We need a caged drone for our search-and-rescue lab that can roll along the ground as well as fly. It goes into damaged buildings ahead of people, looks around and brings someone a small parcel. Flying eats the battery, so most of the trip is on the floor and it only takes off to clear obstacles. The cage has to double as the wheels and keep the rotors off walls and door edges. We'll build about five a year for our own teams and partner labs.

The parcel weighs 1 kg in a 100 x 100 x 100 mm box and comes with its own 20 mm strap. With it on board I want 20 minutes of rolling on hard floor at about 1.5 m/s, and at least a minute in the air. It must take a loaded touchdown at 1 m/s. Keep it within 850 mm wide and 550 mm long and high so it gets through doors and under furniture. Aim for 1.2 kg with the battery and without the parcel, and stay on six-cell packs, 22.2 V, because that's what our chargers do.

It has to carry the depth camera our software is written for: 88 wide, 22 high, 25 deep, 72 g, two M3 threads 45 mm apart in the back, USB. It looks straight ahead, and no moving part of the cage may cross a view 100 degrees wide. The buildings will be dark, dry and dusty, so it brings its own light. The lab has to be able to change a bearing, a motor or the camera mount without scrapping a cage.

## Design

**What the brief adds up to**

With a 1 kg parcel and a target of 1.2 kg, the craft should fly at 2.2 kg. My own mass sum comes out higher, at 1.45 kg empty, so I size everything for 2.45 kg, or 24 N. Four rotors then carry 6.0 N each in hover.

The hardest regular load is the 1 m/s touchdown. I estimate each cage at 11.5 N/mm. With half the mass on each, the peak is 12 + √(12² + 11,500 × 1.225 × 1²) ≈ 131 N a ring. That load is the measure for the cages, axle and carrier.

**One cage or two**

A single barrel round the whole craft is simple, but the camera would look out through it. At 1.5 m/s a 500 mm wheel turns about once a second, so some five meshes would cross the picture every second. A single barrel also has to skid to turn.

I use two cages, each turning freely on a common axle, with a pair of rotors inside each. Camera, lamps, electronics and parcel sit in the gap. The nearest turning part stays more than 60 degrees off the camera's axis. The craft measures 770 mm over the end caps and 500 mm over the rings.

**Rolling without wheel motors**

Rolling needs roughly 0.8 N, taking a rolling coefficient of 0.03 plus a little air drag. Geared wheel motors would do this on very little power. They add mass to every flight, though, and the empty body is balanced about the axle, so the rotors would still have to hold it against the wheel torque.

I let the rotors push instead. The parcel's centre hangs 75 mm below the axle. Pitching the body 21 degrees takes 9.81 × 0.075 × sin 21° = 0.26 N·m, which is 2.3 N on the rear pair at its 115 mm lever. The forward part of that thrust is the 0.8 N needed. Unequal torque from the diagonal rotor pairs steers. The cages need no drive, brake or slip ring.

**A cage from straight rods**

Curved hoops would need moulds, which five craft a year do not pay for. Straight 2 mm pultruded carbon rods are bought cut to length and joined by laser-sintered PA12 nodes. Each half cage is a pentagon surrounded by five hexagons. The 35 rods of an outer half weigh 14.5 g together.

The inner halves are cut short at a larger pentagon on the same slope, so both halves share one pentagon node. A rod that closes a mesh cannot be sprung between two fixed nodes, so one of its nodes is bored through and the rod slides in from behind.

The ring that rolls is 19 mm deep and 2 mm thick, routed from PA6-GF30 sheet. Five equal segments nest on a sheet far better than a 500 mm hoop. Sintered splices join them, and feet bolted in pairs through the ring take the tie rods.

**Hubs that open**

Each hub holds one shielded 20 x 27 x 4 ball bearing between two identical sintered halves. The spokes are bonded into one half, and the other goes on dry with five M2 bolts, so a worn bearing comes out without cutting the lattice. Slit nylon collars, and an end cap outside each outer bearing, leave 0.2 mm of play a side.

**The axle and its joint in the middle**

A one-piece axle would need extra openings for the motor wires near mid-span, where bending is greatest. Two half axles give the wires an open tube end inside the carrier.

Each half is 7075-T6 tube, 355 mm long, ground to 19.96 mm with a 0.48 mm wall. The worst section is the 3 mm dowel hole 65 mm from the middle. There 131 N × 147 mm = 19.3 N·m, about 160 MPa on the net section before the notch effect, against a yield of about 500 MPa. A notch factor of 3 on the full section's 138 MPa gives about 415 at the hole's edge, so repeated landings must be tested.

Sintered blocks hold the halves between two 1.5 mm PA6-GF30 plates, 40 mm apart. The plates carry the bending as a couple of at most 131 × 212 / 41.5 ≈ 670 N. They also insulate, which suits bare boards.

**Rotor arms that don't flap**

The arms hang 32 mm under the axle. This puts the blades about 10 mm below axle height, close to the cage's widest chord, and leaves 52 mm from blade tip to ring.

A plain 15 x 3 mm arm has a second moment of 34 mm⁴. I rout the arm from 8 mm 7075 plate instead, with a 2.5 mm keel underneath and thin pockets beside it. That gives about 188 mm⁴ on 70 % of the section. Stress at full thrust is about 25 MPa.

A nylon saddle holds each arm to the tube. One rotor at full thrust with the other stopped gives at most 11 N × 0.115 m = 1.27 N·m. A 3 mm pin through both tube walls takes it, at 65 N a wall.

**Motors, propellers and pack**

The motors are 2207 outrunners of 1,400 rpm/V, or 6.8 mN·m an ampere, driving six-blade 127 mm propellers directly. Loaded hover takes an estimated 16 A in each winding, or 0.11 N·m, against 0.116 rated. At the 28 A limit they give 0.19 N·m, so thrust rises to about 1.7 times the loaded weight.

The pack is 1,300 mAh and weighs 210 g with its fuse. It hangs on a sloping cradle behind the carrier, where it balances the camera and lamps. The same sintered cradle seats the parcel's top against two ledges inside a lip, with an eye on each side for its strap.

**Light and sight**

Four-armed frames of pocketed 7075 strip stand either side of the carrier. Their front corners carry two upright LED lamps, with the camera on a bracket between the upper pair.

**Wires through the wheels**

Six phase wires a side run inside the axle, through the inner bearing and out of a window in its underside, inside the saddle. Each motor has a keyed plug on the arm. The main connector is rated 90 A, or 120 A for 10 s. Hover draws about 44 A; full thrust, at 111 A, must be limited to those 10 s.

Without a fuse, nothing in the battery line would open by itself on a short. A slow 100 A fuse lies under the pack's sleeve, between the straps, so it guards the plug and leads too. Full thrust draws 111 A for seconds, 1.1 times its rating. A short through an estimated 40 mΩ of pack and leads draws 22.2 / 0.04 = 555 A, which should open it. A pack whose fuse has blown is replaced.

**Building and mending it**

Half cages are bonded on a jig. The phase sockets are stowed in the tube while the inner half cage and saddle slide over them. They are drawn out before the pin goes in, because the pin bars the tube. The arm, ring, outer half cage and end cap follow. A motor comes off with four screws, a nut and its plug. The upper right front corner is not bonded to its crossbar, so the camera bracket can be changed.

**Check against the brief**

- Size: met, 770 x 500 x 500 mm against 850 x 550 x 550.
- Mass: missed. Cages 448 g, rotors 82 g, the rest 849 g and wire 70 g make about 1.45 kg against 1.2. The changes below take it past 1.65 kg; can the lab accept that?
- Parcel: met for size and strap, with a 101 mm seat and 21 mm eyes; lift to be tested, with 1.7 times the loaded weight calculated.
- Air time on a full pack: to be tested. 1.3 Ah × 0.8 / 44 A = 85 s with a fifth of the charge kept back.
- Rolling on a full pack: to be tested. About 42 W for the rotors and 12 W for electronics and lamps, from 23 Wh, gives 26 minutes at 1.5 m/s.
- Both on one charge: missed. 54 W × 20 min + 44 A × 22.2 V × 1 min = 34 Wh, against 23. The pack needs 34 / 0.8 / 22.2 = 1.9 Ah at today's weight, and more to lift itself and the nets. Doubling it to 2.6 Ah leaves room for that, but adds 205 g and a larger cradle, and the body must be balanced about the axle again.
- Touchdown at 1 m/s: not shown. Above about 90 N a ring bows sideways and should spring back, but the landing brings 131 N. The 2 mm ring must get thicker, then be tested loaded.
- Camera fit: met, with two holes 45 mm apart for its M3 threads, 110 mm between the corners for its 88 mm, and a USB lead.
- Camera view: met for the clear width, beyond 60 degrees each side. Looking straight ahead is met only with the body level. Rolling with the parcel tips the camera about 21 degrees down, so there it is missed. The bracket needs a small servo to keep the camera level.
- Six cells, own light: met.
- Walls and door edges: met for the rotors in knocks below 85 N, with 52 mm from blade tip to ring. A door edge can still enter the gap between the cages and strike the camera, and the larger meshes have sides of over 100 mm, so fingers and loose cable can get in. Each cage needs a removable net, too fine and taut for a finger to reach the blades; it will cost some thrust. The camera needs a bumper ahead of it, outside its view.
- Dust: to be tested. The bearings are shielded, but the motors are open and the boards bare. The boards need a protective coating.
- Repair: met for bearing, motor and camera mount.

The weak spots come from saving mass, and they stay open. The craft will not survive a real drop: I estimate 0.2 m for the cages and a 1.5 m/s landing for the cradle. A blow of 85 to 100 N, sideways or on a single node, may break a cage. The lab must say what drops and blows to expect; harder ones need thicker rods, stronger nodes and a stronger cradle. Each arm rocks on its saddle and the thin tube at an estimated 60 Hz, and the camera's frame rings near 17 Hz. Both must be measured. A notch in the flight controller, still to be set to the measured frequency, is to filter out the arm's mode. If the picture shakes, the camera's frame needs stiffer bars.

The model that follows has no larger pack, camera servo, nets, bumper, thicker ring or board coating yet, and all six hold up its release. The fuse must be tested, the nets too for finger reach and thrust, and the 2.45 kg sums redone with the new mass. The bigger pack alone raises hover torque to 0.11 × 2.65 / 2.45 = 0.119 N·m, past the motors' rating, so they must pass a heat test over a full loaded flight or give way to stronger ones.

design.py (build123d, millimetres) builds the pieces and their assembly, and ends with product, the parts list, where each made piece names the folder of its shop programs. Its other words: bodies: what moves as one, the first standing still; joins: how the copies of a body hold; joints: a tree, each at 0 in the pose drawn; rolls: how it runs on the floor; cables: drawn only; order: each copy with the way it comes from, and how far; show: about six seconds of the product at work; along: threaded on before the wire is fixed; carries: the load of its use; yearly: how many are made in a year; spec: the ratings, loads, sizes and flows of such a product; drives: what moves each axis; tools: tool points with their payload; balances: it walks, flies, swims or balances. Part 1 of 2:

FILE: design.py
"""Twin-cage rolling and flying quadrotor. x runs along the axle, the front is -y; heights are from the axle."""

import math
from collections import defaultdict
from itertools import combinations

from build123d import *


# ---- Main sizes
RING_D = 500
WIDTH = 770
CAGE_X = 212  # ring plane and rotor arm, from the middle
ROTOR_Y = 115
AXLE_D, AXLE_WALL, AXLE_FIT = 20, 0.5, 0.04  # ground under size, so that bearings 6704 slide along it
AXLE_TAPER = (0.2, 0.6)  # lead-in at the tube's ends, on the radius and along it
BOND, SLIDE, REAMED = 0.3, 0.1, 0.03  # play on the diameter: of sintered sockets, which epoxy fills on a jig, of drilled or sprung seats, and of reamed or bored ones
LEAD_IN, SAW_SCATTER = 0.3, 0.3

# ---- Lattice: one pentagon and five hexagons a side. Radii, and heights over the ring plane.
SECTORS = 5
SECTOR = 360 / SECTORS
FOOT_R, FOOT_ANGLE = 240, 17
RIM_R, RIM_H, RIM_ANGLE = 224, 46.5, 22
FORK_R, FORK_H = 180, 101
OUTER_R, OUTER_H = 90, 158  # small pentagon
INNER_R = 152  # large pentagon: the same slope, cut short, so that both halves share their nodes
INNER_H = FORK_H + (OUTER_H - FORK_H) * (FORK_R - INNER_R) / (FORK_R - OUTER_R)
ROD_D, CARBON_DENSITY = 2, 1.55  # solid pultruded carbon; g/cm3
ROD_STOP = 2.5  # from a node's centre to the end of its rod
SOCKET_L, SOCKET_ROOT, SOCKET_TIP = 13, 6.2, 5.2
NODE_D, WEB_T, WEB_L = 6.8, 2, 12.5
SPOKE_D, SPOKE_WALL = 4, 0.5  # pultruded carbon tube
SPOKE_START, SPOKE_STOP = 16, 3.5  # from the axle, and from the node's centre
SLEEVE_D, SLEEVE_L = 6.4, 26
SPOKE_WINDOW = 2.6  # the spoke shows between two cheeks

# ---- Rolling ring
RING_DEPTH, RING_T, RING_GAP = 19, 2, 0.4
RING_SLOT = (22, 9)  # between each pair of feet
FISH_T, FISH_FLOOR, FISH_RIM = 3, 1, 1  # feet and splices: a floor on the ring, with a rim round it
FOOT_L, FOOT_W, FOOT_END_W, FOOT_BOLT = 38, 16, 10, 14  # bolts
FOOT_SOCKET_D, FOOT_SOCKET_L, FOOT_STOP = 7, 14, 3
SPLICE_L, SPLICE_W, SPLICE_END_W, SPLICE_BOLT = 54, 16, 12, 19
SPLICE_R = 240
PLATE_T = 1.5  # carrier plates, and the tongues of the X bars

# ---- Hubs, on ball bearings 6704 (20 x 27 x 4)
BEARING_OD, BEARING_W = 27, 4
BEARING_INNER_LAND, BEARING_OUTER_LAND = 22.4, 24.6
HUB_H, HUB_BARREL_D, HUB_SHOULDER_D = 9, 30.5, 25
HUB_FLANGE_D, HUB_FLANGE_T, HUB_WINDOW_D = 50, 1.2, 7.5
HUB_ARM_R, HUB_ARM_W, HUB_ARM_H, HUB_ARM_WALL = 45, 6, 7.5, 1.2
HUB_BOLT_R, HUB_EAR_D, HUB_EAR_H = 19.5, 6, 2.7
COLLAR_D, COLLAR_END = 25.5, WIDTH / 2 - CAGE_X - OUTER_H  # its far end, from the middle of the hub
COLLAR_STEP, COLLAR_NOSE_D = HUB_H + 0.5, 22.2
COLLAR_NOSE = BEARING_W / 2 + 2 * SLIDE  # end play, for the scatter of the collars and their holes
COLLAR_EDGE, COLLAR_SLIT, CAP_WALL, CAP_GAP = 0.5, 0.6, 1, 0.3  # the cap's floor stays clear of the tube's end
COLLAR_SCREW_H, COLLAR_BOSS_R, COLLAR_BOSS_W = 11.5, 14.3, 6  # the screw's head seats on the boss, and its tip stands free in a hole of the axle

# ---- Carrier
PLATE_L, PLATE_W, PLATE_GAP = 110, 96, 40
PLATE_SIDE, PLATE_END = 72, 58  # the straight edges between the cut corners
BLOCK_L, BLOCK_W, BLOCK_WALL, BLOCK_EAR, BLOCK_POST_D = 28, 34, 2, 19, 5.2
BLOCK_X = PLATE_L / 2 - BLOCK_L / 2
BLOCK_SCREWS = [(x, y) for x in (-9, 9) for y in (-13.5, 13.5)]
BACKING_T, BACKING_POCKET = 2.5, (24, 19, 1.5)  # pocket
BLOCK_LIP, BLOCK_LIP_D = 1.2, 18  # keeps the wires off the tube's edge
BLOCK_GAP = 0.3  # at the lip and beside an X block, since the dowels alone place the blocks along the tube
AXLE_START = PLATE_L / 2 - BLOCK_L + BLOCK_LIP + BLOCK_GAP
AXLE_L = WIDTH / 2 - CAP_WALL - CAP_GAP - AXLE_START
KEY_D, KEY_L, KEY_START = 3, 6, 7  # dowels in reamed holes clock the blocks on the tube
SPARE_HOLE_D, SPARE_HOLES = 2.4, [(x, y) for x in (-21, 21) for y in (-19, 0, 19)]  # a row beside each block, in both plates
BLOCK_WINDOW = (12, 22)  # in the plates, between a block's screws
VENTS = [((22, 26), (0, 3)), ((48, 16), (0, -33)), ((56, 14), (0, 34))]  # size and place, under speed controller, computer and leads

# ---- X frames
FRAME_X, FRAME_W, CORNER = 65, 20, 146
CORNER_R = CORNER * math.sqrt(2)
BAR_W, BAR_START, BAR_L, BAR_HOLE_END, BAR_BOLT = 19, 16, 183, 6, 5
CLEVIS_T, CLEVIS_L = 5.5, 12
BAR_T, BAR_FLOOR, BAR_RIB, BAR_END_WALL = 3, 0.5, 0.8, 2  # the back is pocketed between two ribs, so that the alloy is as light as a carbon strip
TONGUE_L = CLEVIS_L + 0.5
X_HUB_D, X_BLOCK_W = 26, FRAME_W - 2 * BLOCK_GAP  # clear of the axle block and the plates' ends
HEAD_L, HEAD_W, HEAD_WALL = 15, 13, 1.6
LUG_Y, LUG = 15, 10  # the crossbar lies this far outside the corner
CROSSBAR_D, CROSSBAR_WALL, CROSSBAR_L = 6, 0.3, 2 * FRAME_X + FRAME_W  # wall
FRONT_Y = -CORNER - LUG_Y
CUP_WALL, CUP_SLEEVE_D, CUP_BOSS_D = 1.2, 8.6, 5.6  # a front corner's lug is a round cup over its lamp

# ---- Lamps and camera
LAMP_D, LAMP_WALL, LAMP_CAP_D, LAMP_CAP_L, LAMP_SEAT, LAMP_COLLAR_L, LAMP_WEB = 18, 0.5, 20, 10, 6, 20, 2
LAMP_END = CORNER - LUG / 2
LAMP_TUBE_L = LAMP_END - LAMP_SEAT - LAMP_WEB / 2
CAP_END_T, CAP_LEDGE, CAP_BOSS_D, LAMP_PAD_T = 1.2, 0.8, 5.6, 1.6
LAMP_WIRE_ANGLE, LAMP_WIRE_H, LAMP_WIRE_D = 60, 3.5, 3
LED_L, LED_W, LED_T, LED_GRIP, LED_PADS = 266, 10, 0.8, 3, 116
CAMERA_L, CAMERA_H, CAMERA_DEPTH, CAMERA_SCREWS = 88, 22, 25, 45
CAMERA_BACK = FRONT_Y + 19
CAMERA_Z = CORNER - 16
BRACKET_BEAM, BRACKET_DROP, BRACKET_T, BRACKET_TAB_W = (4, 5), 3, 3, 7  # the beam's section and its top below the corners; two tabs behind the camera
BRACKET_END_T, BRACKET_TENON, CAMERA_HOLE = 1.6, (13, 9.5, 4.6), 3.4  # a tenon lies flat in the head of each upper front corner

# ---- Rotor arms
SADDLE_L, SADDLE_R, SADDLE_WALL, SADDLE_KNEE = 30, 13.5, 1.4, 20
SADDLE_FOOT, SADDLE_FOOT_T = 44, 4
SADDLE_SCREWS, SADDLE_PILOT_L = [(x, y) for x in (-10, 10) for y in (-16, 16)], 8
SADDLE_HOLLOW = (SADDLE_L - 2 * SADDLE_WALL, 2 * (SADDLE_R - SADDLE_WALL))
SADDLE_LANDS, LAND_R, LAND_FLAT, FOOT_POCKET_W = (-9, 7), 11.7, (13, 12), 13  # the bore bears outside these two places; width and depth of the lands' flat
SEAM_W, SEAM_DEPTH = 0.6, 0.3
PIN_X, PIN_TOP, PIN_HOLE_TOP = 10.5, 11.9, 12.6  # the pin that clocks the arm, through both walls of the tube
WINDOW, WINDOW_X, WIRE_GATE = (19, 9), -3.5, (8, 3)  # the motors' sockets pass through the axle's window
GUARD_WALL, GUARD_TOP, GUARD_DEPTH, GUARD_LEG = 1, -7.5, 6, 6.5
ARM_Z, ARM_T, ARM_W, ARM_PAD_D, ARM_SHAFT_HOLE = -32, 3, 15, 28, 8
KEEL_W, KEEL_DEPTH, KEEL_KNEE, KEEL_END = 2.5, 8, 60, 105  # under the arm: its depth from the arm's top, and the y at which its taper starts and ends
ARM_FLOOR, ARM_RIB, ARM_SEAT_W, ARM_POCKET_R = 0.6, 0.8, 5.6, 2  # pockets beside the keel leave a rib along each edge and two seats for the saddle's screws
ARM_EDGE, KEEL_ROOM = 0.25, 9  # edges are broken, those of the pockets only outside this width about the keel
ARM_VENT_D, MOTOR_VENT_R = 6, 9.3  # each pad is open under three of the motor's vents
PIN_L = PIN_TOP - ARM_Z
PHASE_D = 2  # 18 AWG silicone wire
MR30_W, MR30_H, MR30_L, MR30_DEPTH, MR30_PITCH, MR30_Y = 13.2, 5.3, 16, 6.5, 3.5, 33  # keyed three-pole plugs on the arm
TIE_Y = MR30_Y + MR30_L / 2
MOTOR_D, MOTOR_H, MOTOR_BASE_H, MOTOR_BOLT_R = 27.9, 19.2, 3.5, 8  # outrunner 2207, four M3 on a 16 mm circle
STATOR_D, STATOR_H, MOTOR_TUBE_D, MOTOR_AXLE_D, MOTOR_LEAD_OUT = 22, 7, 8.8, 4.4, 17
SHAFT_D, SHAFT_L = 5, 13
PROP_D, PROP_BLADES, PROP_HUB_D, PROP_HUB_H = 127, 6, 12, 5.5
BLADE = [(4.5, 4.6, 42, 1.6), (13, 8.5, 39, 1.5), (30, 11, 33, 1.3), (48, 12, 29, 1.1), (59, 12, 27, 0.9), (PROP_D / 2, 9.5, 27, 0.7)]  # radius, chord, pitch angle, thickness

# ---- Electrics
BOARD_T, SPACER_H = 1.6, 4
FC_W, FC_L, FC_Y, FC_TAIL = 50, 56, 18, 12  # the tail carries the socket for the pack's balance lead
FC_HOLES = [(x, y) for x in (-21, 21) for y in (-24, 24)]
DAMPER_D, DAMPER_H, DAMPER_NECK, DAMPER_LIP, DAMPER_WALL = 7, 5, 3.5, (5.5, 1), 0.7  # hollow balls, buttoned into plate and board
FC_FRONT = {"left lamp": -14, "receiver": -7, "right lamp": 0.5, "computer": 10.5}  # sockets on the front edge, by x in the robot
BALANCE_X = 4
FC_SIDE_Y = 13  # the signal socket on the left edge and the supply socket on the right
ESC_SIZE, ESC_Y, ESC_PAD_X, ESC_PAD_PITCH, ESC_SOCKET_X, ESC_SUPPLY_PITCH = 38, 3, 16.5, 3.8, 8.9, 7.2
ESC_HOLES = [(x, y) for x in (-15.25, 15.25) for y in (-15.25, 15.25)]  # 30.5 mm stack pattern, M3
COMPUTER_L, COMPUTER_W, COMPUTER_Y = 65, 30, -32.5
COMPUTER_SOCKET, SOCKET_H, USB_PLUG_L = (20, 8.5), 4.2, 5
COMPUTER_HOLES = [(x, y) for x in (-29, 29) for y in (-11.5, 11.5)]
RECEIVER, RECEIVER_AT = (12, 16, 3), (FC_FRONT["receiver"], -39)
PACK_W, PACK_L, PACK_T = 100, 45, 22
FUSE = (16, 42, 10)  # under the pack's sleeve, between the straps
CRADLE_START, CRADLE_TILT = (57, -23.5), 10  # y and z of the pack's front edge: it balances camera and lamps
CRADLE_WALL, CRADLE_DEPTH, CRADLE_LIP = 1.6, 14, 5  # the sides' depth at the parcel's eye, and the rim beside and behind the pack
CRADLE_BOLTS, CRADLE_BOSS_D, CRADLE_GRIP = [(x, y) for x in (-46, 46) for y in (-25, 25)], 8, 1.8
CRADLE_WINDOWS = [*[(x, PACK_L / 2, 31, 35) for x in (-32, 32)], (0, 33, 25, 14)]  # x, y, width, length on the bed
STRAP_X, STRAP_W, STRAP_T = 21, 12, 0.8
STRAP_SLOT = 3 * STRAP_T
BED_L = PACK_L + STRAP_SLOT + CRADLE_WALL
XT90_W, XT90_H, XT90_L, XT90_DEPTH, XT90_PITCH, XT90_Y = 21.5, 10.5, 21, 10, 11, 8
PARCEL, PARCEL_PLAY = 100, 0.5  # the seat takes a one-litre box, 100 x 100 at its top
SEAT_DROP, SEAT_W, SEAT_LIP, SEAT_NOSE = 4, 8, 5, 12  # below the plate and its screw heads; two ledges, the lip round them, and its width at the front corners
EYE_SLOT, EYE_BAR, EYE_POST, EYE_ROOM = (21, 3), 3, 3.5, 1.5  # an eye on each side, for the parcel's own 20 mm strap; its bar is as deep as the side that it continues
CLIP_W, CLIP_GAP, CLIP_L, CLIP_T, CLIP_PLACES = 14, 3.2, 8, 0.8, (100, 126)  # on the upper front X bars
CABLE_RISE = (49, -41)  # the lamps' and the camera's leads pass outside the plate's cut corner

# ---- Screws
M2_HOLE, M2_SINTERED, M3_HOLE = 2.2, 2.4, 3.2
TAPPER_HOLE, TAPPER_PILOT = 2.4, 1.7  # for 2.2 mm thread-forming screws
STUB_D, STUB_L, STUB_PILOT = 2, 6, 1.6  # short thread-forming screws with a blunt end
M2_NUT_H, M2_INSERT_H, M3_NUT_H, M5_NUT_H = 1.8, 1, 2.4, 4.7
M2_SCREWS = {"M2 short screw": 8, "M2 screw": 10, "M2 long screw": 12}  # each stands three pitches or more out of its lock nut
M3_SCREW_L = 12

UP = (Align.CENTER, Align.CENTER, Align.MIN)
DOWN = (Align.CENTER, Align.CENTER, Align.MAX)


def polar(r, angle, z=0):
    return Vector(r * math.cos(math.radians(angle)), r * math.sin(math.radians(angle)), z)


def toward(way, origin=(0, 0, 0)):
    return Plane(origin, z_dir=way)


# ---- The lattice's points in one sector; the ring plane is z = 0
FORK = polar(FORK_R, 0, FORK_H)
RIM = {hand: polar(RIM_R, hand * RIM_ANGLE, RIM_H) for hand in (1, -1)}
NEXT_RIM = {hand: polar(RIM_R, hand * (SECTOR - RIM_ANGLE), RIM_H) for hand in (1, -1)}
FOOT = {hand: polar(FOOT_R, hand * FOOT_ANGLE) for hand in (1, -1)}
PENTAGON = {"Inner": polar(INNER_R, 0, INNER_H), "Outer": polar(OUTER_R, 0, OUTER_H)}
SIDE_WAY = {hand: polar(1, hand * (90 + SECTOR / 2)) for hand in (1, -1)}


def cut_length(span):
    """Short by the saw's scatter, and down to a half millimetre, so that nothing bottoms in both its sockets."""
    return math.floor(2 * (span - SAW_SCATTER)) / 2


ROD_L = {
    **{f"{half} pentagon rod": cut_length(2 * p.X * math.sin(math.radians(SECTOR / 2)) - 2 * ROD_STOP) for half, p in PENTAGON.items()},
    **{f"{half} stay": cut_length((FORK - p).length - 2 * ROD_STOP) for half, p in PENTAGON.items()},
    "Fork rod": cut_length((RIM[1] - FORK).length - 2 * ROD_STOP),
    "Rim rod": cut_length((NEXT_RIM[1] - RIM[1]).length - 2 * ROD_STOP),
    "Tie rod": cut_length((RIM[1] - FOOT[1]).length - ROD_STOP - FOOT_STOP),
}
SPOKE_L = {f"{half} spoke": cut_length(p.X - SPOKE_STOP - SPOKE_START) for half, p in PENTAGON.items()}


# ---------------------------------------------------------------- Cage
def plain_tube(d, wall, length):
    with BuildPart() as tube:
        with BuildSketch():
            Circle(d / 2)
            Circle(d / 2 - wall, mode=Mode.SUBTRACT)
        extrude(amount=length / 2, both=True)
    return tube.part


def plain_rod(length):
    with BuildPart() as rod:
        Cylinder(ROD_D / 2, length)
    return rod.part


def make_tie_rod():
    return plain_rod(ROD_L["Tie rod"])


def make_rim_rod():
    return plain_rod(ROD_L["Rim rod"])


def make_fork_rod():
    return plain_rod(ROD_L["Fork rod"])


def make_inner_stay():
    return plain_rod(ROD_L["Inner stay"])


def make_outer_stay():
    return plain_rod(ROD_L["Outer stay"])


def make_inner_pentagon_rod():
    return plain_rod(ROD_L["Inner pentagon rod"])


def make_outer_pentagon_rod():
    return plain_rod(ROD_L["Outer pentagon rod"])


def make_inner_spoke():
    return plain_tube(SPOKE_D, SPOKE_WALL, SPOKE_L["Inner spoke"])


def make_outer_spoke():
    return plain_tube(SPOKE_D, SPOKE_WALL, SPOKE_L["Outer spoke"])


def socket_bore(d, start, mouth):
    """A bonded socket along z, with a lead-in at its mouth."""
    r = (d + BOND) / 2
    with BuildPart() as bore:
        with BuildSketch(Plane.XZ):
            Polygon((0, start), (r, start), (r, mouth - LEAD_IN), (r + 2 * LEAD_IN, mouth + LEAD_IN), (0, mouth + LEAD_IN), align=None)
        revolve(axis=Axis.Z)
    return bore.part


def lattice_node(ways, through=None, spoke=None):
    """Tapered sockets and the webs between them. A rod that closes a mesh slides in from behind, so its bore runs through."""
    ways = [way.normalized() for way in ways]
    bores = [socket_bore(ROD_D, -SOCKET_L if k == through else ROD_STOP, SOCKET_L) for k in range(len(ways))]
    spoke_bore = socket_bore(SPOKE_D, SPOKE_STOP, SLEEVE_L)
    with BuildPart() as node:
        with Locations(Plane((0, 0, 0), x_dir=ways[1], z_dir=ways[1].cross(ways[2]))):
            Sphere(NODE_D / 2)
        with Locations(*map(toward, ways)):
            Cone(SOCKET_ROOT / 2, SOCKET_TIP / 2, SOCKET_L, align=UP)
        for a, b in combinations(ways, 2):
            plane = Plane((0, 0, 0), x_dir=a, z_dir=a.cross(b))
            with BuildSketch(plane):
                Polygon((0, 0), (WEB_L, 0), polar(WEB_L, a.get_angle(b)), align=None)
            extrude(amount=WEB_T / 2, both=True)
        if spoke:
            with Locations(toward(spoke)):
                Cylinder(SLEEVE_D / 2, SLEEVE_L, align=UP)
                add(spoke_bore, mode=Mode.SUBTRACT)
            with Locations(spoke * SLEEVE_L):
                Box(SLEEVE_L, 2 * SLEEVE_D, SPOKE_WINDOW, mode=Mode.SUBTRACT)
        for way, bore in zip(ways, bores):
            with Locations(toward(way)):
                add(bore, mode=Mode.SUBTRACT)
    return node.part


def make_pentagon_node():
    return lattice_node([SIDE_WAY[1], SIDE_WAY[-1], FORK - PENTAGON["Outer"]], through=0, spoke=Vector(-1, 0, 0))


def make_fork_node():
    return lattice_node([PENTAGON["Outer"] - FORK, RIM[1] - FORK, RIM[-1] - FORK])


def rim_node(hand, through=None):
    return lattice_node([p - RIM[hand] for p in (NEXT_RIM[hand], FORK, FOOT[hand])], through)


def make_left_rim_node():
    return rim_node(1, through=0)


def make_right_rim_node():
    return rim_node(-1)


def fishplate(length, width, end_width, bolt):
    """Lies on the ring's face, along y; x points away from the axle."""
    with BuildPart() as plate:
        with BuildSketch(Plane.XY.offset(RING_T / 2)) as outline:
            side = [(end_width / 2, -length / 2), (width / 2, -length / 4), (width / 2, length / 4), (end_width / 2, length / 2)]
            Polygon(*side, *[(-x, -y) for x, y in side], align=None)
            fillet(vertices(), 3)
        extrude(amount=FISH_T)
        with BuildSketch(Plane.XY.offset(RING_T / 2 + FISH_FLOOR)):
            add(outline.sketch_local)
            offset(amount=-FISH_RIM)
        extrude(amount=FISH_T, mode=Mode.SUBTRACT)
        with GridLocations(0, 2 * bolt, 1, 2):
            Cylinder(M2_SINTERED / 2, 2 * FISH_T, align=UP, mode=Mode.SUBTRACT)
    return plate.part


def ring_foot(hand):
    """Takes a tie rod; two feet are bolted together through the ring."""
    tie = toward((RIM[hand] - FOOT[hand]).rotate(Axis.Z, -hand * FOOT_ANGLE))
    plate, bore = fishplate(FOOT_L, FOOT_W, FOOT_END_W, FOOT_BOLT), socket_bore(ROD_D, FOOT_STOP, FOOT_SOCKET_L)
    with BuildPart() as foot:
        with Locations(tie):
            Cylinder(FOOT_SOCKET_D / 2, FOOT_SOCKET_L, align=UP)
        split(bisect_by=Plane.XY.offset(RING_T / 2 + FISH_FLOOR / 2))
        add(plate)
        with BuildSketch(Plane.YZ):  # a rib from the socket toward both bolts
            Polygon((4 - FOOT_BOLT, RING_T / 2 + FISH_FLOOR), (FOOT_BOLT - 4, RING_T / 2 + FISH_FLOOR), (tie.z_dir.Y * 7, 7), align=None)
        extrude(amount=FISH_RIM / 2, both=True)
        with Locations(tie):
            add(bore, mode=Mode.SUBTRACT)
    return foot.part


def make_left_foot():
    return ring_foot(1)


def make_right_foot():
    return ring_foot(-1)


def make_splice():
    return fishplate(SPLICE_L, SPLICE_W, SPLICE_END_W, SPLICE_BOLT)


FOOT_BOLTS = [Vector(FOOT_R, y).rotate(Axis.Z, hand * FOOT_ANGLE) for hand in (1, -1) for y in (FOOT_BOLT, -FOOT_BOLT)]
SPLICE_BOLTS = [Vector(SPLICE_R, -hand * SPLICE_BOLT).rotate(Axis.Z, hand * SECTOR / 2) for hand in (1, -1)]


def make_ring_segment():
    """Drawn about the ring's centre."""
    outer, inner, angle = RING_D / 2, RING_D / 2 - RING_DEPTH, SECTOR - math.degrees(RING_GAP / FOOT_R)
    with BuildPart() as segment:
        with BuildSketch():
            with BuildLine():
                CenterArc((0, 0), outer, -angle / 2, angle)
                CenterArc((0, 0), inner, -angle / 2, angle)
                for end in (-angle / 2, angle / 2):
                    Line(polar(inner, end), polar(outer, end))
            make_face()
            with Locations(*FOOT_BOLTS, *SPLICE_BOLTS):
                Circle(M2_HOLE / 2, mode=Mode.SUBTRACT)
            with PolarLocations(FOOT_R, 2, -FOOT_ANGLE, 2 * FOOT_ANGLE, endpoint=True):
                SlotOverall(*RING_SLOT, rotation=90, mode=Mode.SUBTRACT)
        extrude(amount=RING_T)
    return segment.part


def make_hub_half():
    """Two of these close on the bearing and five spokes; they meet at z = 0. The spokes are bonded into one while it lies open. The other goes on dry after the cure and clamps them, so it comes off for a new bearing."""
    flange = HUB_H - HUB_FLANGE_T
    with BuildPart() as hub:
        with BuildSketch(Plane.XZ):  # barrel and flange
            Polygon((BEARING_OD / 2 + LEAD_IN, 0), (HUB_BARREL_D / 2, 0), (HUB_BARREL_D / 2, flange), (HUB_FLANGE_D / 2, flange), (HUB_FLANGE_D / 2, HUB_H),
                    (HUB_SHOULDER_D / 2, HUB_H), (HUB_SHOULDER_D / 2, BEARING_W / 2), (BEARING_OD / 2, BEARING_W / 2), (BEARING_OD / 2, LEAD_IN), align=None)
        revolve(axis=Axis.Z)
        root, knee = HUB_BARREL_D / 2 - 1, HUB_FLANGE_D / 2 + 2
        for k in range(SECTORS):
            with BuildSketch(Plane((0, 0, 0), x_dir=polar(1, k * SECTOR), z_dir=polar(1, k * SECTOR - 90))):  # an arm: a socket, then a cheek
                Polygon((root, 0), (knee, 0), (knee, SPOKE_WINDOW / 2), (HUB_ARM_R, SPOKE_WINDOW / 2), (HUB_ARM_R, HUB_ARM_H), (knee, HUB_ARM_H),
                        (HUB_FLANGE_D / 2 - 1, flange + 0.4), (root, flange + 0.4), align=None)
            extrude(amount=HUB_ARM_W / 2, both=True)
        with BuildSketch():  # ears for the bolts
            with PolarLocations(HUB_BOLT_R - 1, SECTORS, SECTOR / 2):
                RectangleRounded(HUB_EAR_D + 2, HUB_EAR_D, 1.5)
        extrude(amount=HUB_EAR_H)
        with BuildSketch(Plane.XY.offset(HUB_H)):  # windows for the driver
            with PolarLocations(HUB_BOLT_R, SECTORS, SECTOR / 2):
                Circle(HUB_WINDOW_D / 2)
        extrude(amount=-HUB_FLANGE_T, mode=Mode.SUBTRACT)
        with BuildSketch(Plane.XY.offset(SPOKE_D / 2 + HUB_ARM_WALL)):  # the arms are hollow from outside
            with PolarLocations((SPOKE_START + HUB_ARM_R - HUB_ARM_WALL) / 2, SECTORS):
                Rectangle(HUB_ARM_R - HUB_ARM_WALL - SPOKE_START, HUB_ARM_W - 2 * HUB_ARM_WALL)
        extrude(amount=HUB_H, mode=Mode.SUBTRACT)
        with PolarLocations(HUB_BOLT_R, SECTORS, SECTOR / 2):
            Cylinder(M2_SINTERED / 2, HUB_EAR_H, align=UP, mode=Mode.SUBTRACT)
        with PolarLocations(SPOKE_START, SECTORS):
            Cylinder((SPOKE_D + SLIDE) / 2, HUB_ARM_R, rotation=(0, 90, 0), align=UP, mode=Mode.SUBTRACT)
    return hub.part


def collar(closed):
    """Heights are from the middle of the hub; the nose meets the bearing's inner ring only. An open collar is slit, and springs onto the tube."""
    r, nose, end = (AXLE_D + (BOND if closed else SLIDE)) / 2, COLLAR_NOSE, COLLAR_END
    outside = [(r, nose + LEAD_IN), (r + LEAD_IN, nose), (COLLAR_NOSE_D / 2, nose), (COLLAR_NOSE_D / 2, COLLAR_STEP), (COLLAR_D / 2, COLLAR_STEP),
               (COLLAR_D / 2, end - COLLAR_EDGE), (COLLAR_D / 2 - COLLAR_EDGE, end)]
    inside = [(0, end), (0, end - CAP_WALL), (r, end - CAP_WALL)] if closed else [(r + LEAD_IN, end), (r, end - LEAD_IN)]
    with BuildPart() as ring:
        with BuildSketch(Plane.XZ):
            Polygon(*outside, *inside, align=None)
        revolve(axis=Axis.Z)
        with Locations((COLLAR_BOSS_R, 0, COLLAR_STEP)):
            Box(COLLAR_BOSS_R - COLLAR_NOSE_D / 2, COLLAR_BOSS_W, end - COLLAR_EDGE - COLLAR_STEP, align=(Align.MAX, Align.CENTER, Align.MIN))
        with Locations(toward((1, 0, 0), (0, 0, COLLAR_SCREW_H))):
            Cylinder(STUB_PILOT / 2, COLLAR_D, align=UP, mode=Mode.SUBTRACT)
        if not closed:
            Box(COLLAR_SLIT, COLLAR_D, end, align=(Align.CENTER, Align.MIN, Align.MIN), mode=Mode.SUBTRACT)
    return ring.part


def make_collar():
    return collar(closed=False)


def make_end_cap():
    return collar(closed=True)


# ---------------------------------------------------------------- Axle, carrier and arms
AXLE_DOWELS = (BLOCK_X, FRAME_X)  # holes from below
AXLE_SCREWS = [CAGE_X + hub + side * COLLAR_SCREW_H for hub in (-INNER_H, OUTER_H) for side in (-1, 1)]
AXLE_R, AXLE_END = (AXLE_D - AXLE_FIT) / 2, AXLE_START + AXLE_L
AXLE_OUTSIDE = [(AXLE_START, AXLE_R - AXLE_TAPER[0]), (AXLE_START + AXLE_TAPER[1], AXLE_R), (AXLE_END - AXLE_TAPER[1], AXLE_R), (AXLE_END, AXLE_R - AXLE_TAPER[0])]


def make_axle():
    with BuildPart() as axle:
        with BuildSketch():
            Polygon(*[(x, AXLE_D / 2 - AXLE_WALL) for x in (AXLE_START, AXLE_END)], *AXLE_OUTSIDE[::-1], align=None)
        revolve(axis=Axis.X)
        with BuildSketch():
            with Locations(*[(x, 0) for x in AXLE_DOWELS]):
                Circle((KEY_D + REAMED) / 2)
            with Locations(*[(x, 0) for x in AXLE_SCREWS]):
                Circle((STUB_D + SLIDE) / 2)
            with Locations((CAGE_X + WINDOW_X, 0)):
                SlotOverall(*WINDOW)
        extrude(amount=-AXLE_D, mode=Mode.SUBTRACT)
        with Locations((CAGE_X + PIN_X, 0)):
            Cylinder((KEY_D + REAMED) / 2, 2 * AXLE_D, mode=Mode.SUBTRACT)
    return axle.part


def through_bore(d, length, play=BOND):
    """A seat along x, with a lead-in at both ends."""
    r, x = (d + play) / 2, length / 2
    with BuildPart() as bore:
        with BuildSketch():
            Polygon((-x, 0), (x, 0), (x, r + LEAD_IN), (x - LEAD_IN, r), (LEAD_IN - x, r), (-x, r + LEAD_IN), align=None)
        revolve(axis=Axis.X)
    return bore.part


def make_axle_block():
    bore, lip = socket_bore(AXLE_D, BLOCK_LIP - BLOCK_L / 2, BLOCK_L / 2), through_bore(BLOCK_LIP_D, BLOCK_L)
    with BuildPart() as block:
        with BuildSketch(Plane.YZ):
            Circle(AXLE_D / 2 + BLOCK_WALL)
            Rectangle(BLOCK_WALL, PLATE_GAP)
            SlotOverall(2 * BLOCK_EAR, 2 * BLOCK_WALL + 1)
            with GridLocations(0, PLATE_GAP - BLOCK_WALL, 1, 2):
                Rectangle(BLOCK_W, BLOCK_WALL)
        extrude(amount=BLOCK_L / 2, both=True)
        with Locations(*BLOCK_SCREWS):
            Cylinder(BLOCK_POST_D / 2, PLATE_GAP)
            Cylinder(TAPPER_PILOT / 2, PLATE_GAP, mode=Mode.SUBTRACT)
        Cylinder(KEY_D / 2 + 1.5, PLATE_GAP / 2, align=DOWN)
        Cylinder((KEY_D + REAMED) / 2, PLATE_GAP / 2, align=DOWN, mode=Mode.SUBTRACT)
        add(lip, mode=Mode.SUBTRACT)
        with Locations(toward((1, 0, 0))):
            add(bore, mode=Mode.SUBTRACT)
    return block.part


def make_backing():
    """Spreads the load of a block's screws over the upper plate."""
    with BuildPart() as backing:
        with BuildSketch():
            RectangleRounded(BLOCK_L, BLOCK_W, 1.5)
            with Locations(*BLOCK_SCREWS):
                Circle(TAPPER_HOLE / 2, mode=Mode.SUBTRACT)
        extrude(amount=BACKING_T)
        Box(*BACKING_POCKET, align=UP, mode=Mode.SUBTRACT)
    return backing.part


def shifted(points, dx, dy):
    return [(x + dx, y + dy) for x, y in points]


def carrier_plate(holes, windows=()):
    with BuildPart() as plate:
        with BuildSketch():
            side = [(PLATE_SIDE / 2, -PLATE_W / 2), (PLATE_L / 2, -PLATE_END / 2), (PLATE_L / 2, PLATE_END / 2), (PLATE_SIDE / 2, PLATE_W / 2)]
            Polygon(*side, *[(-x, -y) for x, y in side], align=None)
            fillet(vertices(), 8)
            for d, places in [(TAPPER_HOLE, shifted(BLOCK_SCREWS, BLOCK_X, 0) + shifted(BLOCK_SCREWS, -BLOCK_X, 0)), (SPARE_HOLE_D, SPARE_HOLES), *holes]:
                with Locations(*places):
                    Circle(d / 2, mode=Mode.SUBTRACT)
            for size, place in [(BLOCK_WINDOW, (BLOCK_X, 0)), (BLOCK_WINDOW, (-BLOCK_X, 0)), *windows]:
                with Locations(place):
                    RectangleRounded(*size, 4, mode=Mode.SUBTRACT)
        extrude(amount=PLATE_T)
    return plate.part


def make_upper_plate():
    return carrier_plate([(DAMPER_NECK, shifted(FC_HOLES, 0, FC_Y))])


def make_lower_plate():
    return carrier_plate([(M2_HOLE, shifted(COMPUTER_HOLES, 0, COMPUTER_Y) + CRADLE_BOLTS), (M3_HOLE, shifted(ESC_HOLES, 0, ESC_Y))], VENTS)


def make_saddle():
    """Hangs a rotor arm under the axle; x points outward. Two bored lands carry it, a pin takes the arm's torque, and the arm is screwed flat on its foot."""
    bore, (inner, outer) = through_bore(AXLE_D, SADDLE_L, REAMED), SADDLE_LANDS
    foot, sole = SADDLE_FOOT / 2, ARM_Z + SADDLE_FOOT_T
    with BuildPart() as saddle:
        with BuildSketch(Plane.YZ):
            Circle(SADDLE_R)
            half = [(SADDLE_R, 0), (SADDLE_R, -SADDLE_KNEE), (foot - 2, sole + 2), (foot, sole), (foot, ARM_Z)]
            Polygon(*[(-y, z) for y, z in half], *half[::-1], align=None)
            with GridLocations(2 * SADDLE_R, 0, 2, 1):
                Rectangle(2 * SEAM_DEPTH, SEAM_W, mode=Mode.SUBTRACT)
        extrude(amount=SADDLE_L / 2, both=True)
        with BuildSketch(Plane.YZ):  # the hollow under the tube, less the lands
            with Locations((0, -2 * SEAM_W)):
                Rectangle(SADDLE_HOLLOW[1], -ARM_Z, align=(Align.CENTER, Align.MAX))
            Circle(LAND_R, mode=Mode.SUBTRACT)
            Rectangle(*LAND_FLAT, align=(Align.CENTER, Align.MAX), mode=Mode.SUBTRACT)
        extrude(amount=SADDLE_HOLLOW[0] / 2, both=True, mode=Mode.SUBTRACT)
        with BuildSketch(Plane.YZ.offset(inner)):  # the relief between the lands
            Circle(LAND_R)
            Rectangle(*LAND_FLAT, align=(Align.CENTER, Align.MAX))
        extrude(amount=outer - inner, mode=Mode.SUBTRACT)
        with BuildSketch(Plane.YZ):  # a pocket in the foot, between the screws
            half = [(SADDLE_HOLLOW[1] / 2, -SADDLE_KNEE - SADDLE_WALL / 2), (foot - SADDLE_WALL, sole - SADDLE_WALL / 2), (foot - SADDLE_WALL, ARM_Z)]
            Polygon(*[(-y, z) for y, z in half], *half[::-1], align=None)
        extrude(amount=FOOT_POCKET_W / 2, both=True, mode=Mode.SUBTRACT)
        with BuildSketch():
            with Locations((WINDOW_X, 0)):
                SlotOverall(*WINDOW)
        extrude(amount=ARM_Z, mode=Mode.SUBTRACT)
        with Locations((0, 0, ARM_Z)):
            Box(WIRE_GATE[0], SADDLE_FOOT, WIRE_GATE[1], align=UP, mode=Mode.SUBTRACT)
            with Locations(*SADDLE_SCREWS):
                Cylinder(TAPPER_PILOT / 2, SADDLE_PILOT_L, align=UP, mode=Mode.SUBTRACT)
            with Locations((PIN_X, 0)):
                Cylinder((KEY_D + REAMED) / 2, PIN_HOLE_TOP - ARM_Z, align=UP, mode=Mode.SUBTRACT)
        add(bore, mode=Mode.SUBTRACT)
    return saddle.part


PIN_OUTSIDE = [(KEY_D / 2 - LEAD_IN, 0), (KEY_D / 2, LEAD_IN), (KEY_D / 2, PIN_L - LEAD_IN), (KEY_D / 2 - LEAD_IN, PIN_L)]


def make_saddle_pin():
    """Stands on the arm, which keeps it in."""
    with BuildPart() as pin:
        with BuildSketch(Plane.XZ):
            Polygon((0, 0), *PIN_OUTSIDE, (0, PIN_L), align=None)
        revolve(axis=Axis.Z)
    return pin.part


def make_wire_guard():
    """Lines the axle's window and stands on the arm. Its outer end is open, so that it slips over the wires."""
    length, width = (size - BOND for size in WINDOW)
    shoulder = -LAND_FLAT[1] - 2 * SLIDE
    with BuildPart() as guard:
        with BuildSketch(Plane.XY.offset(GUARD_TOP)):
            SlotOverall(length, width)
        extrude(amount=ARM_Z - GUARD_TOP)
        with Locations((-length / 2, 0, shoulder)):  # a shoulder under the saddle's land
            Box(GUARD_LEG, LAND_FLAT[0], GUARD_WALL, align=(Align.MIN, Align.CENTER, Align.MAX))
        with BuildSketch():
            SlotOverall(length - 2 * GUARD_WALL, width - 2 * GUARD_WALL)
            with Locations((length / 2, 0)):
                Rectangle(width - 2 * GUARD_WALL, width)
        extrude(amount=ARM_Z, mode=Mode.SUBTRACT)
        with Locations((GUARD_LEG - length / 2, 0, GUARD_TOP - GUARD_DEPTH)):
            Box(length, width, -ARM_Z, align=(Align.MIN, Align.CENTER, Align.MAX), mode=Mode.SUBTRACT)
    return guard.part


MOTOR_BOLTS = [polar(MOTOR_BOLT_R, 45 + 90 * k) for k in range(4)]


def make_rotor_arm():
    """Its plain face lies at z = 0 and takes the saddle and the motors. A keel runs unbroken from pad to pad and carries their thrust."""
    with BuildPart() as arm:
        with BuildSketch() as outline:
            quarter = [(SADDLE_L / 2, SADDLE_FOOT / 2), (ARM_W / 2, SADDLE_FOOT / 2 + SADDLE_L / 2), (ARM_W / 2, ROTOR_Y)]
            side = [(x, -y) for x, y in quarter[::-1]] + quarter
            Polygon(*side, *[(-x, -y) for x, y in side], align=None)
            with Locations((0, ROTOR_Y), (0, -ROTOR_Y)):
                Circle(ARM_PAD_D / 2)
            fillet([v for v in vertices() if abs(v.Y) < ROTOR_Y - 1], 6)
        extrude(amount=ARM_T)
        chamfer(arm.edges().filter_by(Plane.XY), ARM_EDGE)
        with BuildSketch(Plane.XY.offset(ARM_FLOOR), mode=Mode.PRIVATE) as pockets:
            add(outline.sketch)
            offset(amount=-ARM_RIB)
            Rectangle(SADDLE_L, 2 * KEEL_END, mode=Mode.INTERSECT)
            Rectangle(KEEL_W, 2 * KEEL_END, mode=Mode.SUBTRACT)
            with Locations(*[(0, y) for x, y in SADDLE_SCREWS if x > 0]):
                Rectangle(SADDLE_L, ARM_SEAT_W, mode=Mode.SUBTRACT)
            offset(amount=-ARM_POCKET_R)
            offset(amount=ARM_POCKET_R)
        with BuildSketch(Plane.XY.offset(ARM_FLOOR)):  # the pockets' outer parts, whose edges are broken
            add(pockets.sketch_local)
            Rectangle(KEEL_ROOM, 2 * KEEL_END, mode=Mode.SUBTRACT)
        extrude(amount=ARM_T, mode=Mode.SUBTRACT)
        chamfer(arm.edges(Select.LAST).group_by(Axis.Z)[-1], ARM_EDGE)
        extrude(pockets.sketch, ARM_T, dir=(0, 0, 1), mode=Mode.SUBTRACT)
        with BuildPart() as keel:
            with BuildSketch(Plane.YZ):
                half = [(KEEL_END, 0), (KEEL_END, ARM_T), (KEEL_KNEE, KEEL_DEPTH)]
                Polygon(*half, *[(-y, z) for y, z in half[::-1]], align=None)
            extrude(amount=KEEL_W / 2, both=True)
            chamfer(keel.edges().filter_by(Plane.YZ).filter_by(lambda edge: edge.center().Z > ARM_T), ARM_EDGE)
        with BuildSketch():
            with Locations(*SADDLE_SCREWS):
                Circle(TAPPER_HOLE / 2)
            with PolarLocations(ROTOR_Y, 2, 90):
                Circle(ARM_SHAFT_HOLE / 2)
                with Locations(*MOTOR_BOLTS):
                    Circle(M3_HOLE / 2)
                with PolarLocations(MOTOR_VENT_R, 3, -90, 180, endpoint=True):
                    Circle(ARM_VENT_D / 2)
        extrude(amount=ARM_T, mode=Mode.SUBTRACT)
        chamfer(arm.edges(Select.LAST).filter_by(GeomType.CIRCLE).filter_by(lambda edge: edge.radius > M3_HOLE / 2), ARM_EDGE)
    return arm.part


# ---------------------------------------------------------------- X frames, lamps and camera
DIAGONALS = (45, 135, 225, 315)


def clevis_slot():
    """Takes an X bar's end, from its floor at x = 0 to a flared mouth."""
    half = (PLATE_T + BOND) / 2
    side = [(0, half), (CLEVIS_L - 2 * LEAD_IN, half), (CLEVIS_L, half + LEAD_IN)]
    with BuildSketch() as slot:
        Polygon(*[(x, -y) for x, y in side], *side[::-1], align=None)
    return slot.sketch


def make_x_block():
    bore, slot = through_bore(AXLE_D, X_BLOCK_W), clevis_slot()
    with BuildPart() as block:
        with BuildSketch(Plane.YZ):
            Circle(X_HUB_D / 2)
            with PolarLocations(0, 4, 45):
                Rectangle(BAR_START + CLEVIS_L, CLEVIS_T, align=(Align.MIN, Align.CENTER))
            with PolarLocations(BAR_START, 4, 45):
                add(slot, mode=Mode.SUBTRACT)
        extrude(amount=X_BLOCK_W / 2, both=True)
        for angle in DIAGONALS:
            with Locations(Rot(angle, 0, 0) * Pos(0, BAR_START + BAR_HOLE_END)):
                with GridLocations(2 * BAR_BOLT, 0, 2, 1):
                    Cylinder(M2_SINTERED / 2, CLEVIS_T, mode=Mode.SUBTRACT)
        Cylinder((KEY_D + REAMED) / 2, X_HUB_D, align=DOWN, mode=Mode.SUBTRACT)
        add(bore, mode=Mode.SUBTRACT)
    return block.part


def make_x_bar():
    """Its plain face lies at z = 0 and looks forward."""
    with BuildPart() as bar:
        with BuildSketch():
            RectangleRounded(BAR_W, BAR_L, 1)
            with GridLocations(2 * BAR_BOLT, BAR_L - 2 * BAR_HOLE_END, 2, 2):
                Circle(M2_HOLE / 2, mode=Mode.SUBTRACT)
        extrude(amount=BAR_T)
        with BuildSketch(Plane.XY.offset(PLATE_T)):  # a tongue at each end
            with GridLocations(0, BAR_L - TONGUE_L, 1, 2):
                Rectangle(BAR_W, TONGUE_L)
        extrude(amount=BAR_T, mode=Mode.SUBTRACT)
        with BuildSketch(Plane.XY.offset(BAR_FLOOR)):
            RectangleRounded(BAR_W - 2 * BAR_RIB, BAR_L - 2 * (TONGUE_L + BAR_END_WALL), 4)
        extrude(amount=BAR_T, mode=Mode.SUBTRACT)
    return bar.part


HEAD_SCREW = Rot(-45, 0, 0) * Pos(0, 0, HEAD_W / 2)  # on the back of a front corner's head, for the camera bracket

def corner(lamp):
    """As it stands at the upper front: a hollow head, a clevis for the X bar and a lug for the crossbar."""
    bore, slot = through_bore(CROSSBAR_D, FRAME_W), clevis_slot()
    bar_end = BAR_START + BAR_L - CORNER_R
    with BuildPart() as fitting:
        if lamp:
            with Locations((0, -LUG_Y, 0)):
                Cylinder(LAMP_CAP_D / 2, LUG)
                with Locations((0, 0, LAMP_PAD_T - LUG / 2)):
                    Cylinder(LAMP_CAP_D / 2 - CUP_WALL, LUG, align=UP, mode=Mode.SUBTRACT)
                Cylinder(CUP_SLEEVE_D / 2, LAMP_CAP_D, rotation=(0, 90, 0))
                Cylinder(CUP_BOSS_D / 2, LUG)
                Cylinder(LAMP_CAP_D / 2, LUG, mode=Mode.INTERSECT)
                Cylinder(TAPPER_HOLE / 2, LUG, mode=Mode.SUBTRACT)
        with BuildSketch(Plane.YZ):
            if not lamp:
                with Locations((-LUG_Y, 0)):
                    RectangleRounded(LUG, LUG, 2.5)
                Rectangle(LUG_Y, CLEVIS_T, align=(Align.MAX, Align.CENTER))
            with Locations(Rot(0, 0, 135)):
                RectangleRounded(HEAD_L, HEAD_W, 2)
                with Locations((bar_end + 1, 0)):
                    Rectangle(CLEVIS_L + 1, CLEVIS_T, align=(Align.MAX, Align.CENTER))
                with Locations((bar_end, 0)):
                    add(slot, rotation=180, mode=Mode.SUBTRACT)
        extrude(amount=FRAME_W / 2, both=True)
        with BuildSketch(Plane.YZ):
            RectangleRounded(HEAD_L - 2 * HEAD_WALL, HEAD_W - 2 * HEAD_WALL, 1, rotation=135)
        extrude(amount=FRAME_W / 2, both=True, mode=Mode.SUBTRACT)
        with Locations(Rot(135, 0, 0) * Pos(0, bar_end - BAR_HOLE_END)):
            with GridLocations(2 * BAR_BOLT, 0, 2, 1):
                Cylinder(M2_SINTERED / 2, CLEVIS_T, mode=Mode.SUBTRACT)
        if lamp:
            with Locations(HEAD_SCREW):
                Cylinder(M2_SINTERED / 2, 2 * HEAD_WALL, align=DOWN, mode=Mode.SUBTRACT)
        with Locations((0, -LUG_Y, 0)):
            add(bore, mode=Mode.SUBTRACT)
    return fitting.part


def make_front_corner():
    return corner(lamp=True)


def make_rear_corner():
    return corner(lamp=False)


def make_rear_crossbar():
    return plain_tube(CROSSBAR_D, CROSSBAR_WALL, CROSSBAR_L)


def make_front_crossbar():
    tube = make_rear_crossbar()
    with BuildPart() as crossbar:
        add(tube)
        with Locations((0, 0, FRAME_X), (0, 0, -FRAME_X)):  # the lamps' screws pin it
            Cylinder(TAPPER_HOLE / 2, 2 * CROSSBAR_D, rotation=(0, 90, 0), mode=Mode.SUBTRACT)
    return crossbar.part


def make_lamp_tube():
    return plain_tube(LAMP_D, LAMP_WALL, LAMP_TUBE_L)


def make_lamp_cap():
    """Its closed end lies at z = 0. The boss takes a screw from outside and the LED board's end from inside."""
    r, board = (LAMP_D + BOND) / 2, LAMP_END - LED_L / 2
    with BuildPart() as cap:
        with BuildSketch(Plane.XZ):
            Polygon((0, 0), (LAMP_CAP_D / 2, 0), (LAMP_CAP_D / 2, LAMP_CAP_L), (r + LEAD_IN, LAMP_CAP_L), (r, LAMP_CAP_L - LEAD_IN), (r, LAMP_SEAT),
                    (r - CAP_LEDGE, LAMP_SEAT), (r - CAP_LEDGE, CAP_END_T), (CAP_BOSS_D / 2, CAP_END_T), (CAP_BOSS_D / 2, board + LED_GRIP), (0, board + LED_GRIP), align=None)
        revolve(axis=Axis.Z)
        Cylinder(TAPPER_PILOT / 2, board, align=UP, mode=Mode.SUBTRACT)
        with Locations((0, 0, board)):
            Box(LED_W, LED_T + BOND, LED_GRIP, align=UP, mode=Mode.SUBTRACT)
        for hand in (1, -1):  # one hole passes the lead, the other vents the tube
            way = polar(1, 90 + hand * LAMP_WIRE_ANGLE)
            with Locations(toward(way, way * 5 + Vector(0, 0, LAMP_WIRE_H))):
                Cylinder(LAMP_WIRE_D / 2, LAMP_CAP_D, align=UP, mode=Mode.SUBTRACT)
    return cap.part


def make_lamp_collar():
    with BuildPart() as collar:
        with BuildSketch():
            Circle(LAMP_CAP_D / 2)
            Circle((LAMP_D + BOND) / 2, mode=Mode.SUBTRACT)
        extrude(amount=LAMP_COLLAR_L / 2, both=True)
        chamfer(collar.edges().filter_by(GeomType.CIRCLE).group_by(SortBy.RADIUS)[0], LEAD_IN)
        with BuildSketch():  # a web that stops both tubes and guides the LED board by its edges
            Circle(LAMP_CAP_D / 2)
            Circle(LED_W / 2 - 0.6, mode=Mode.SUBTRACT)
            Rectangle(LED_W + 0.4, LED_T + 0.4, mode=Mode.SUBTRACT)
        extrude(amount=LAMP_WEB / 2, both=True)
    return collar.part


def make_led_board():
    with BuildPart() as board:
        Box(LED_L, LED_W, LED_T, align=UP)
    return board.part


def make_camera_bracket():
    """A beam between the upper front corners, whose heads lie on the x axis. Its shoulders centre the camera, and its tenons, screwed flat in the heads, set the aim."""
    (deep, high), (length, width, thick) = BRACKET_BEAM, BRACKET_TENON
    back, drop, shoulder = CAMERA_BACK + CORNER, CAMERA_Z - CORNER, FRAME_X - FRAME_W / 2 - SLIDE
    seat = HEAD_SCREW * Pos(0, 0, -HEAD_WALL)
    on_seat = lambda y, z: tuple((seat * Pos(0, y, z)).position)[1:]
    with BuildPart() as bracket:
        with Locations((0, back, -BRACKET_DROP)):
            Box(2 * shoulder, deep, high, align=(Align.CENTER, Align.MIN, Align.MAX))
        for side in (1, -1):
            with BuildSketch(Plane.YZ.offset(side * shoulder)):
                Polygon((back, -BRACKET_DROP - high), (back + deep, -BRACKET_DROP - high), on_seat(width, HEAD_WALL / 2), on_seat(-width / 2, HEAD_WALL / 2), on_seat(-width / 2, -thick), align=None)
            extrude(amount=BRACKET_END_T, dir=(-side, 0, 0))
            with Locations(Pos(side * (shoulder + length / 2), 0) * seat):
                Box(length, width, thick, align=DOWN)
            chamfer(bracket.edges().group_by(Axis.X)[-1 if side > 0 else 0], 2 * LEAD_IN)
            with Locations(Pos(side * FRAME_X, 0) * seat):
                Cylinder(STUB_PILOT / 2, thick, align=DOWN, mode=Mode.SUBTRACT)
        with BuildSketch(Plane.XZ.offset(-back)):
            with Locations(*[(side * CAMERA_SCREWS / 2, drop) for side in (1, -1)]):
                Circle(BRACKET_TAB_W / 2)
                Rectangle(BRACKET_TAB_W, -BRACKET_DROP - drop, align=(Align.CENTER, Align.MIN))
                Circle(CAMERA_HOLE / 2, mode=Mode.SUBTRACT)
        extrude(amount=-BRACKET_T)
    return bracket.part


# ---------------------------------------------------------------- Electrics
BED = Pos(0, *CRADLE_START) * Rot(-CRADLE_TILT, 0, 0)  # the pack hangs under this plane


def on_bed(x, y, z):
    return (BED * Pos(x, y, z)).position


def keyed_outline(width, height, grow=0.0):
    """The section of an XT90 or MR30 plug, which goes in one way round only."""
    with BuildSketch() as outline:
        Rectangle(width + 2 * grow, height + 2 * grow)
        chamfer(vertices().group_by(Axis.X)[-1], height / 4)
    return outline.sketch


XT90_AT = Pos(0, XT90_Y, CRADLE_WALL + BOND / 2 + XT90_H / 2) * Rot(-90, 0, 0)  # on the bed; z points to the rear
UNDER = -PLATE_GAP / 2 - PLATE_T
SEAT_Z = UNDER - SEAT_DROP


def make_battery_cradle():
    """Two ledges under the lower plate seat the parcel, inside a lip that holds it fore, aft and sideways. Behind the rear lip, clear of the parcel, the pack hangs under a sloping bed, whose rear rim carries the straps' pull to the sides."""
    inside, lip = PARCEL / 2 + PARCEL_PLAY, SEAT_Z - SEAT_LIP
    outside, ledge = inside + CRADLE_WALL, SEAT_Z + CRADLE_WALL
    eye, low = EYE_SLOT[0] / 2 + EYE_POST, UNDER - CRADLE_DEPTH
    side_view = lambda y, z: tuple(on_bed(0, y, z))[1:]
    sleeve, pocket = keyed_outline(XT90_W, XT90_H, 1.2), keyed_outline(XT90_W, XT90_H, BOND / 2)
    with BuildPart() as cradle:
        with BuildSketch(Plane.YZ):  # rear lip, bed and rim
            rim = [side_view(BED_L - CRADLE_WALL, 0), side_view(BED_L - CRADLE_WALL, -CRADLE_LIP), side_view(BED_L, -CRADLE_LIP), side_view(BED_L, CRADLE_WALL)]
            Polygon((inside, UNDER), (inside, lip), (outside, lip), (outside, CRADLE_START[1]), side_view(0, 0), *rim, side_view(0, CRADLE_WALL), (outside, UNDER), align=None)
        extrude(amount=inside, both=True)
        with BuildSketch(Plane(BED * XT90_AT)):
            add(sleeve)
        extrude(amount=XT90_L - XT90_DEPTH / 2)
        with BuildSketch(Plane(BED * XT90_AT)):
            add(pocket)
        extrude(amount=XT90_L, mode=Mode.SUBTRACT)
        with BuildSketch(Plane(BED)):
            with Locations((0, PACK_L / 2)):
                with GridLocations(2 * STRAP_X, PACK_L + STRAP_SLOT, 2, 2):  # the straps' slots
                    Rectangle(STRAP_W + 1, STRAP_SLOT)
            for x, y, across, along in CRADLE_WINDOWS:
                with Locations((x, y)):
                    RectangleRounded(across, along, 3)
        extrude(amount=2 * CRADLE_WALL, both=True, mode=Mode.SUBTRACT)
        with BuildPart():  # the right side, then its mirror image
            with BuildSketch(Plane.YZ.offset(inside)):
                Polygon((-outside, UNDER), (-outside, lip), (-eye, low), (eye, low), *rim[2:], (CRADLE_START[0], UNDER), align=None)
                with Locations((0, ledge)):  # room for the heads of the block's screws
                    Rectangle(BLOCK_W, SEAT_DROP, align=(Align.CENTER, Align.MIN), mode=Mode.SUBTRACT)
            extrude(amount=CRADLE_WALL)
            with Locations((inside, 0, SEAT_Z)):
                Box(SEAT_W, 2 * inside, CRADLE_WALL, align=(Align.MAX, Align.CENTER, Align.MIN))
            with Locations((inside, -inside, UNDER)):
                Box(SEAT_NOSE, CRADLE_WALL, UNDER - lip, align=Align.MAX)
            with Locations((inside, 0, ledge)):  # the eye: the strap runs up beside the parcel, over the bar and back down
                Box(EYE_ROOM + EYE_BAR, 2 * eye, ledge - low, align=(Align.MIN, Align.CENTER, Align.MAX))
            with Locations((inside, 0, SEAT_Z)):
                Box(SEAT_W, *EYE_SLOT, align=(Align.MIN, Align.CENTER, Align.MAX), mode=Mode.SUBTRACT)
                Box(EYE_ROOM, EYE_SLOT[0], CRADLE_DEPTH, align=(Align.MIN, Align.CENTER, Align.MAX), mode=Mode.SUBTRACT)
            with Locations(*[(x, y, SEAT_Z) for x, y in CRADLE_BOLTS if x > 0]):
                Box(2 * (inside - CRADLE_BOLTS[-1][0]), CRADLE_BOSS_D, SEAT_DROP, align=UP)
                Cylinder(M2_SINTERED / 2, SEAT_DROP, align=UP, mode=Mode.SUBTRACT)
                Cylinder(M2_SINTERED, SEAT_DROP - CRADLE_GRIP, align=UP, mode=Mode.SUBTRACT)
            mirror(about=Plane.YZ)
    return cradle.part


def make_flight_board():
    with BuildPart() as board:
        with BuildSketch():
            with Locations((0, FC_TAIL / 2)):
                RectangleRounded(FC_W, FC_L + FC_TAIL, 3)
            with Locations(*FC_HOLES):
                Circle(DAMPER_NECK / 2, mode=Mode.SUBTRACT)
        extrude(amount=BOARD_T)
    return board.part


# ---------------------------------------------------------------- Bought parts
def bearing_ring(bore, outside):
    with BuildPart() as ring:
        with BuildSketch(Plane.XZ):
            with Locations(((bore + outside) / 4, 0)):
                Rectangle((outside - bore) / 2, BEARING_W)
            chamfer(vertices(), 0.15)
        revolve(axis=Axis.Z)
    return ring.part


def make_bearing_inner_ring():
    return bearing_ring(AXLE_D, BEARING_INNER_LAND)


def make_bearing_outer_ring():
    """With the balls and shields."""
    ring = bearing_ring(BEARING_OUTER_LAND, BEARING_OD)
    with BuildPart() as outer:
        add(ring)
        Cylinder(BEARING_OUTER_LAND / 2 + 0.2, BEARING_W - 0.6)
        Cylinder(BEARING_INNER_LAND / 2 + 0.05, BEARING_W, mode=Mode.SUBTRACT)
    return outer.part


def make_motor_base():
    with BuildPart() as base:
        with BuildSketch():
            Circle(MOTOR_D / 2)
            with PolarLocations(MOTOR_VENT_R, 4):  # open between four arms
                Circle(2.8, mode=Mode.SUBTRACT)
            with Locations(*MOTOR_BOLTS):
                Circle(1.5, mode=Mode.SUBTRACT)
        extrude(amount=MOTOR_BASE_H)
        Cylinder(MOTOR_TUBE_D / 2, MOTOR_H - 3, align=UP)  # the tube with its two ball bearings
        Cylinder(MOTOR_AXLE_D / 2 + 0.1, MOTOR_H, align=UP, mode=Mode.SUBTRACT)
        with Locations((0, -MOTOR_LEAD_OUT)):  # sleeve of the three leads
            Box(7, MOTOR_LEAD_OUT - MOTOR_D / 2 + 1, 2.4, align=(Align.CENTER, Align.MIN, Align.MIN))
    return base.part


def make_motor_stator():
    with BuildPart() as stator:
        with Locations((0, 0, (MOTOR_BASE_H + MOTOR_H - 2.6) / 2)):
            Cylinder(STATOR_D / 2, STATOR_H)  # the teeth's tips
            Cylinder(STATOR_D / 2 - 1, MOTOR_H - MOTOR_BASE_H - 3.4)  # twelve coils
            Cylinder(MOTOR_TUBE_D / 2, MOTOR_H, mode=Mode.SUBTRACT)
            with PolarLocations(STATOR_D * 0.42, 12):
                Box(STATOR_D * 0.3, 0.9, MOTOR_H, mode=Mode.SUBTRACT)
    return stator.part


def make_motor_bell():
    with BuildPart() as bell:
        with BuildSketch(Plane.XY.offset(MOTOR_BASE_H + 0.5)):  # steel ring with fourteen magnets
            Circle(MOTOR_D / 2)
            Circle(STATOR_D / 2 + 0.25, mode=Mode.SUBTRACT)
            with PolarLocations(STATOR_D / 2, 14):
                Rectangle(3.4, 0.9, mode=Mode.SUBTRACT)
        extrude(amount=MOTOR_H - MOTOR_BASE_H - 3)
        with BuildSketch(Plane.XY.offset(MOTOR_H - 2.5)):  # six spokes
            Circle(MOTOR_D / 2)
            with PolarLocations(8.5, 6, 30):
                RectangleRounded(4.9, 4.8, 0.9, mode=Mode.SUBTRACT)
        extrude(amount=1.5)
        chamfer(bell.edges().group_by(Axis.Z)[-1].sort_by(SortBy.LENGTH)[-1], 0.6)
        with BuildSketch(Plane.XZ):  # shaft, propeller seat and M5 stud
            Polygon((0, 0.5), (MOTOR_AXLE_D / 2, 0.5), (MOTOR_AXLE_D / 2, MOTOR_H - 2.5), (5.5, MOTOR_H - 2.5), (5.5, MOTOR_H), (SHAFT_D / 2, MOTOR_H),
                    (SHAFT_D / 2, MOTOR_H + SHAFT_L - 0.5), (SHAFT_D / 2 - 0.5, MOTOR_H + SHAFT_L), (0, MOTOR_H + SHAFT_L), align=None)
        revolve(axis=Axis.Z)
    return bell.part


def make_propeller(hand):
    """hand 1 turns anticlockwise, seen from above. The four look alike, but one diagonal pair must be of the other hand for the torques to cancel."""
    with BuildPart() as blade:
        for r, chord, pitch, thickness in BLADE:
            with BuildSketch(Plane.YZ.offset(r)):
                with Locations((0, PROP_HUB_H / 2)):
                    Ellipse(chord / 2, thickness / 2, rotation=hand * pitch)
        loft()
    with BuildPart() as propeller:
        Cylinder(PROP_HUB_D / 2, PROP_HUB_H, align=UP)
        with PolarLocations(0, PROP_BLADES, 30):
            add(blade.part)
        Cylinder(SHAFT_D / 2 + 0.03, PROP_HUB_H, align=UP, mode=Mode.SUBTRACT)
    return propeller.part
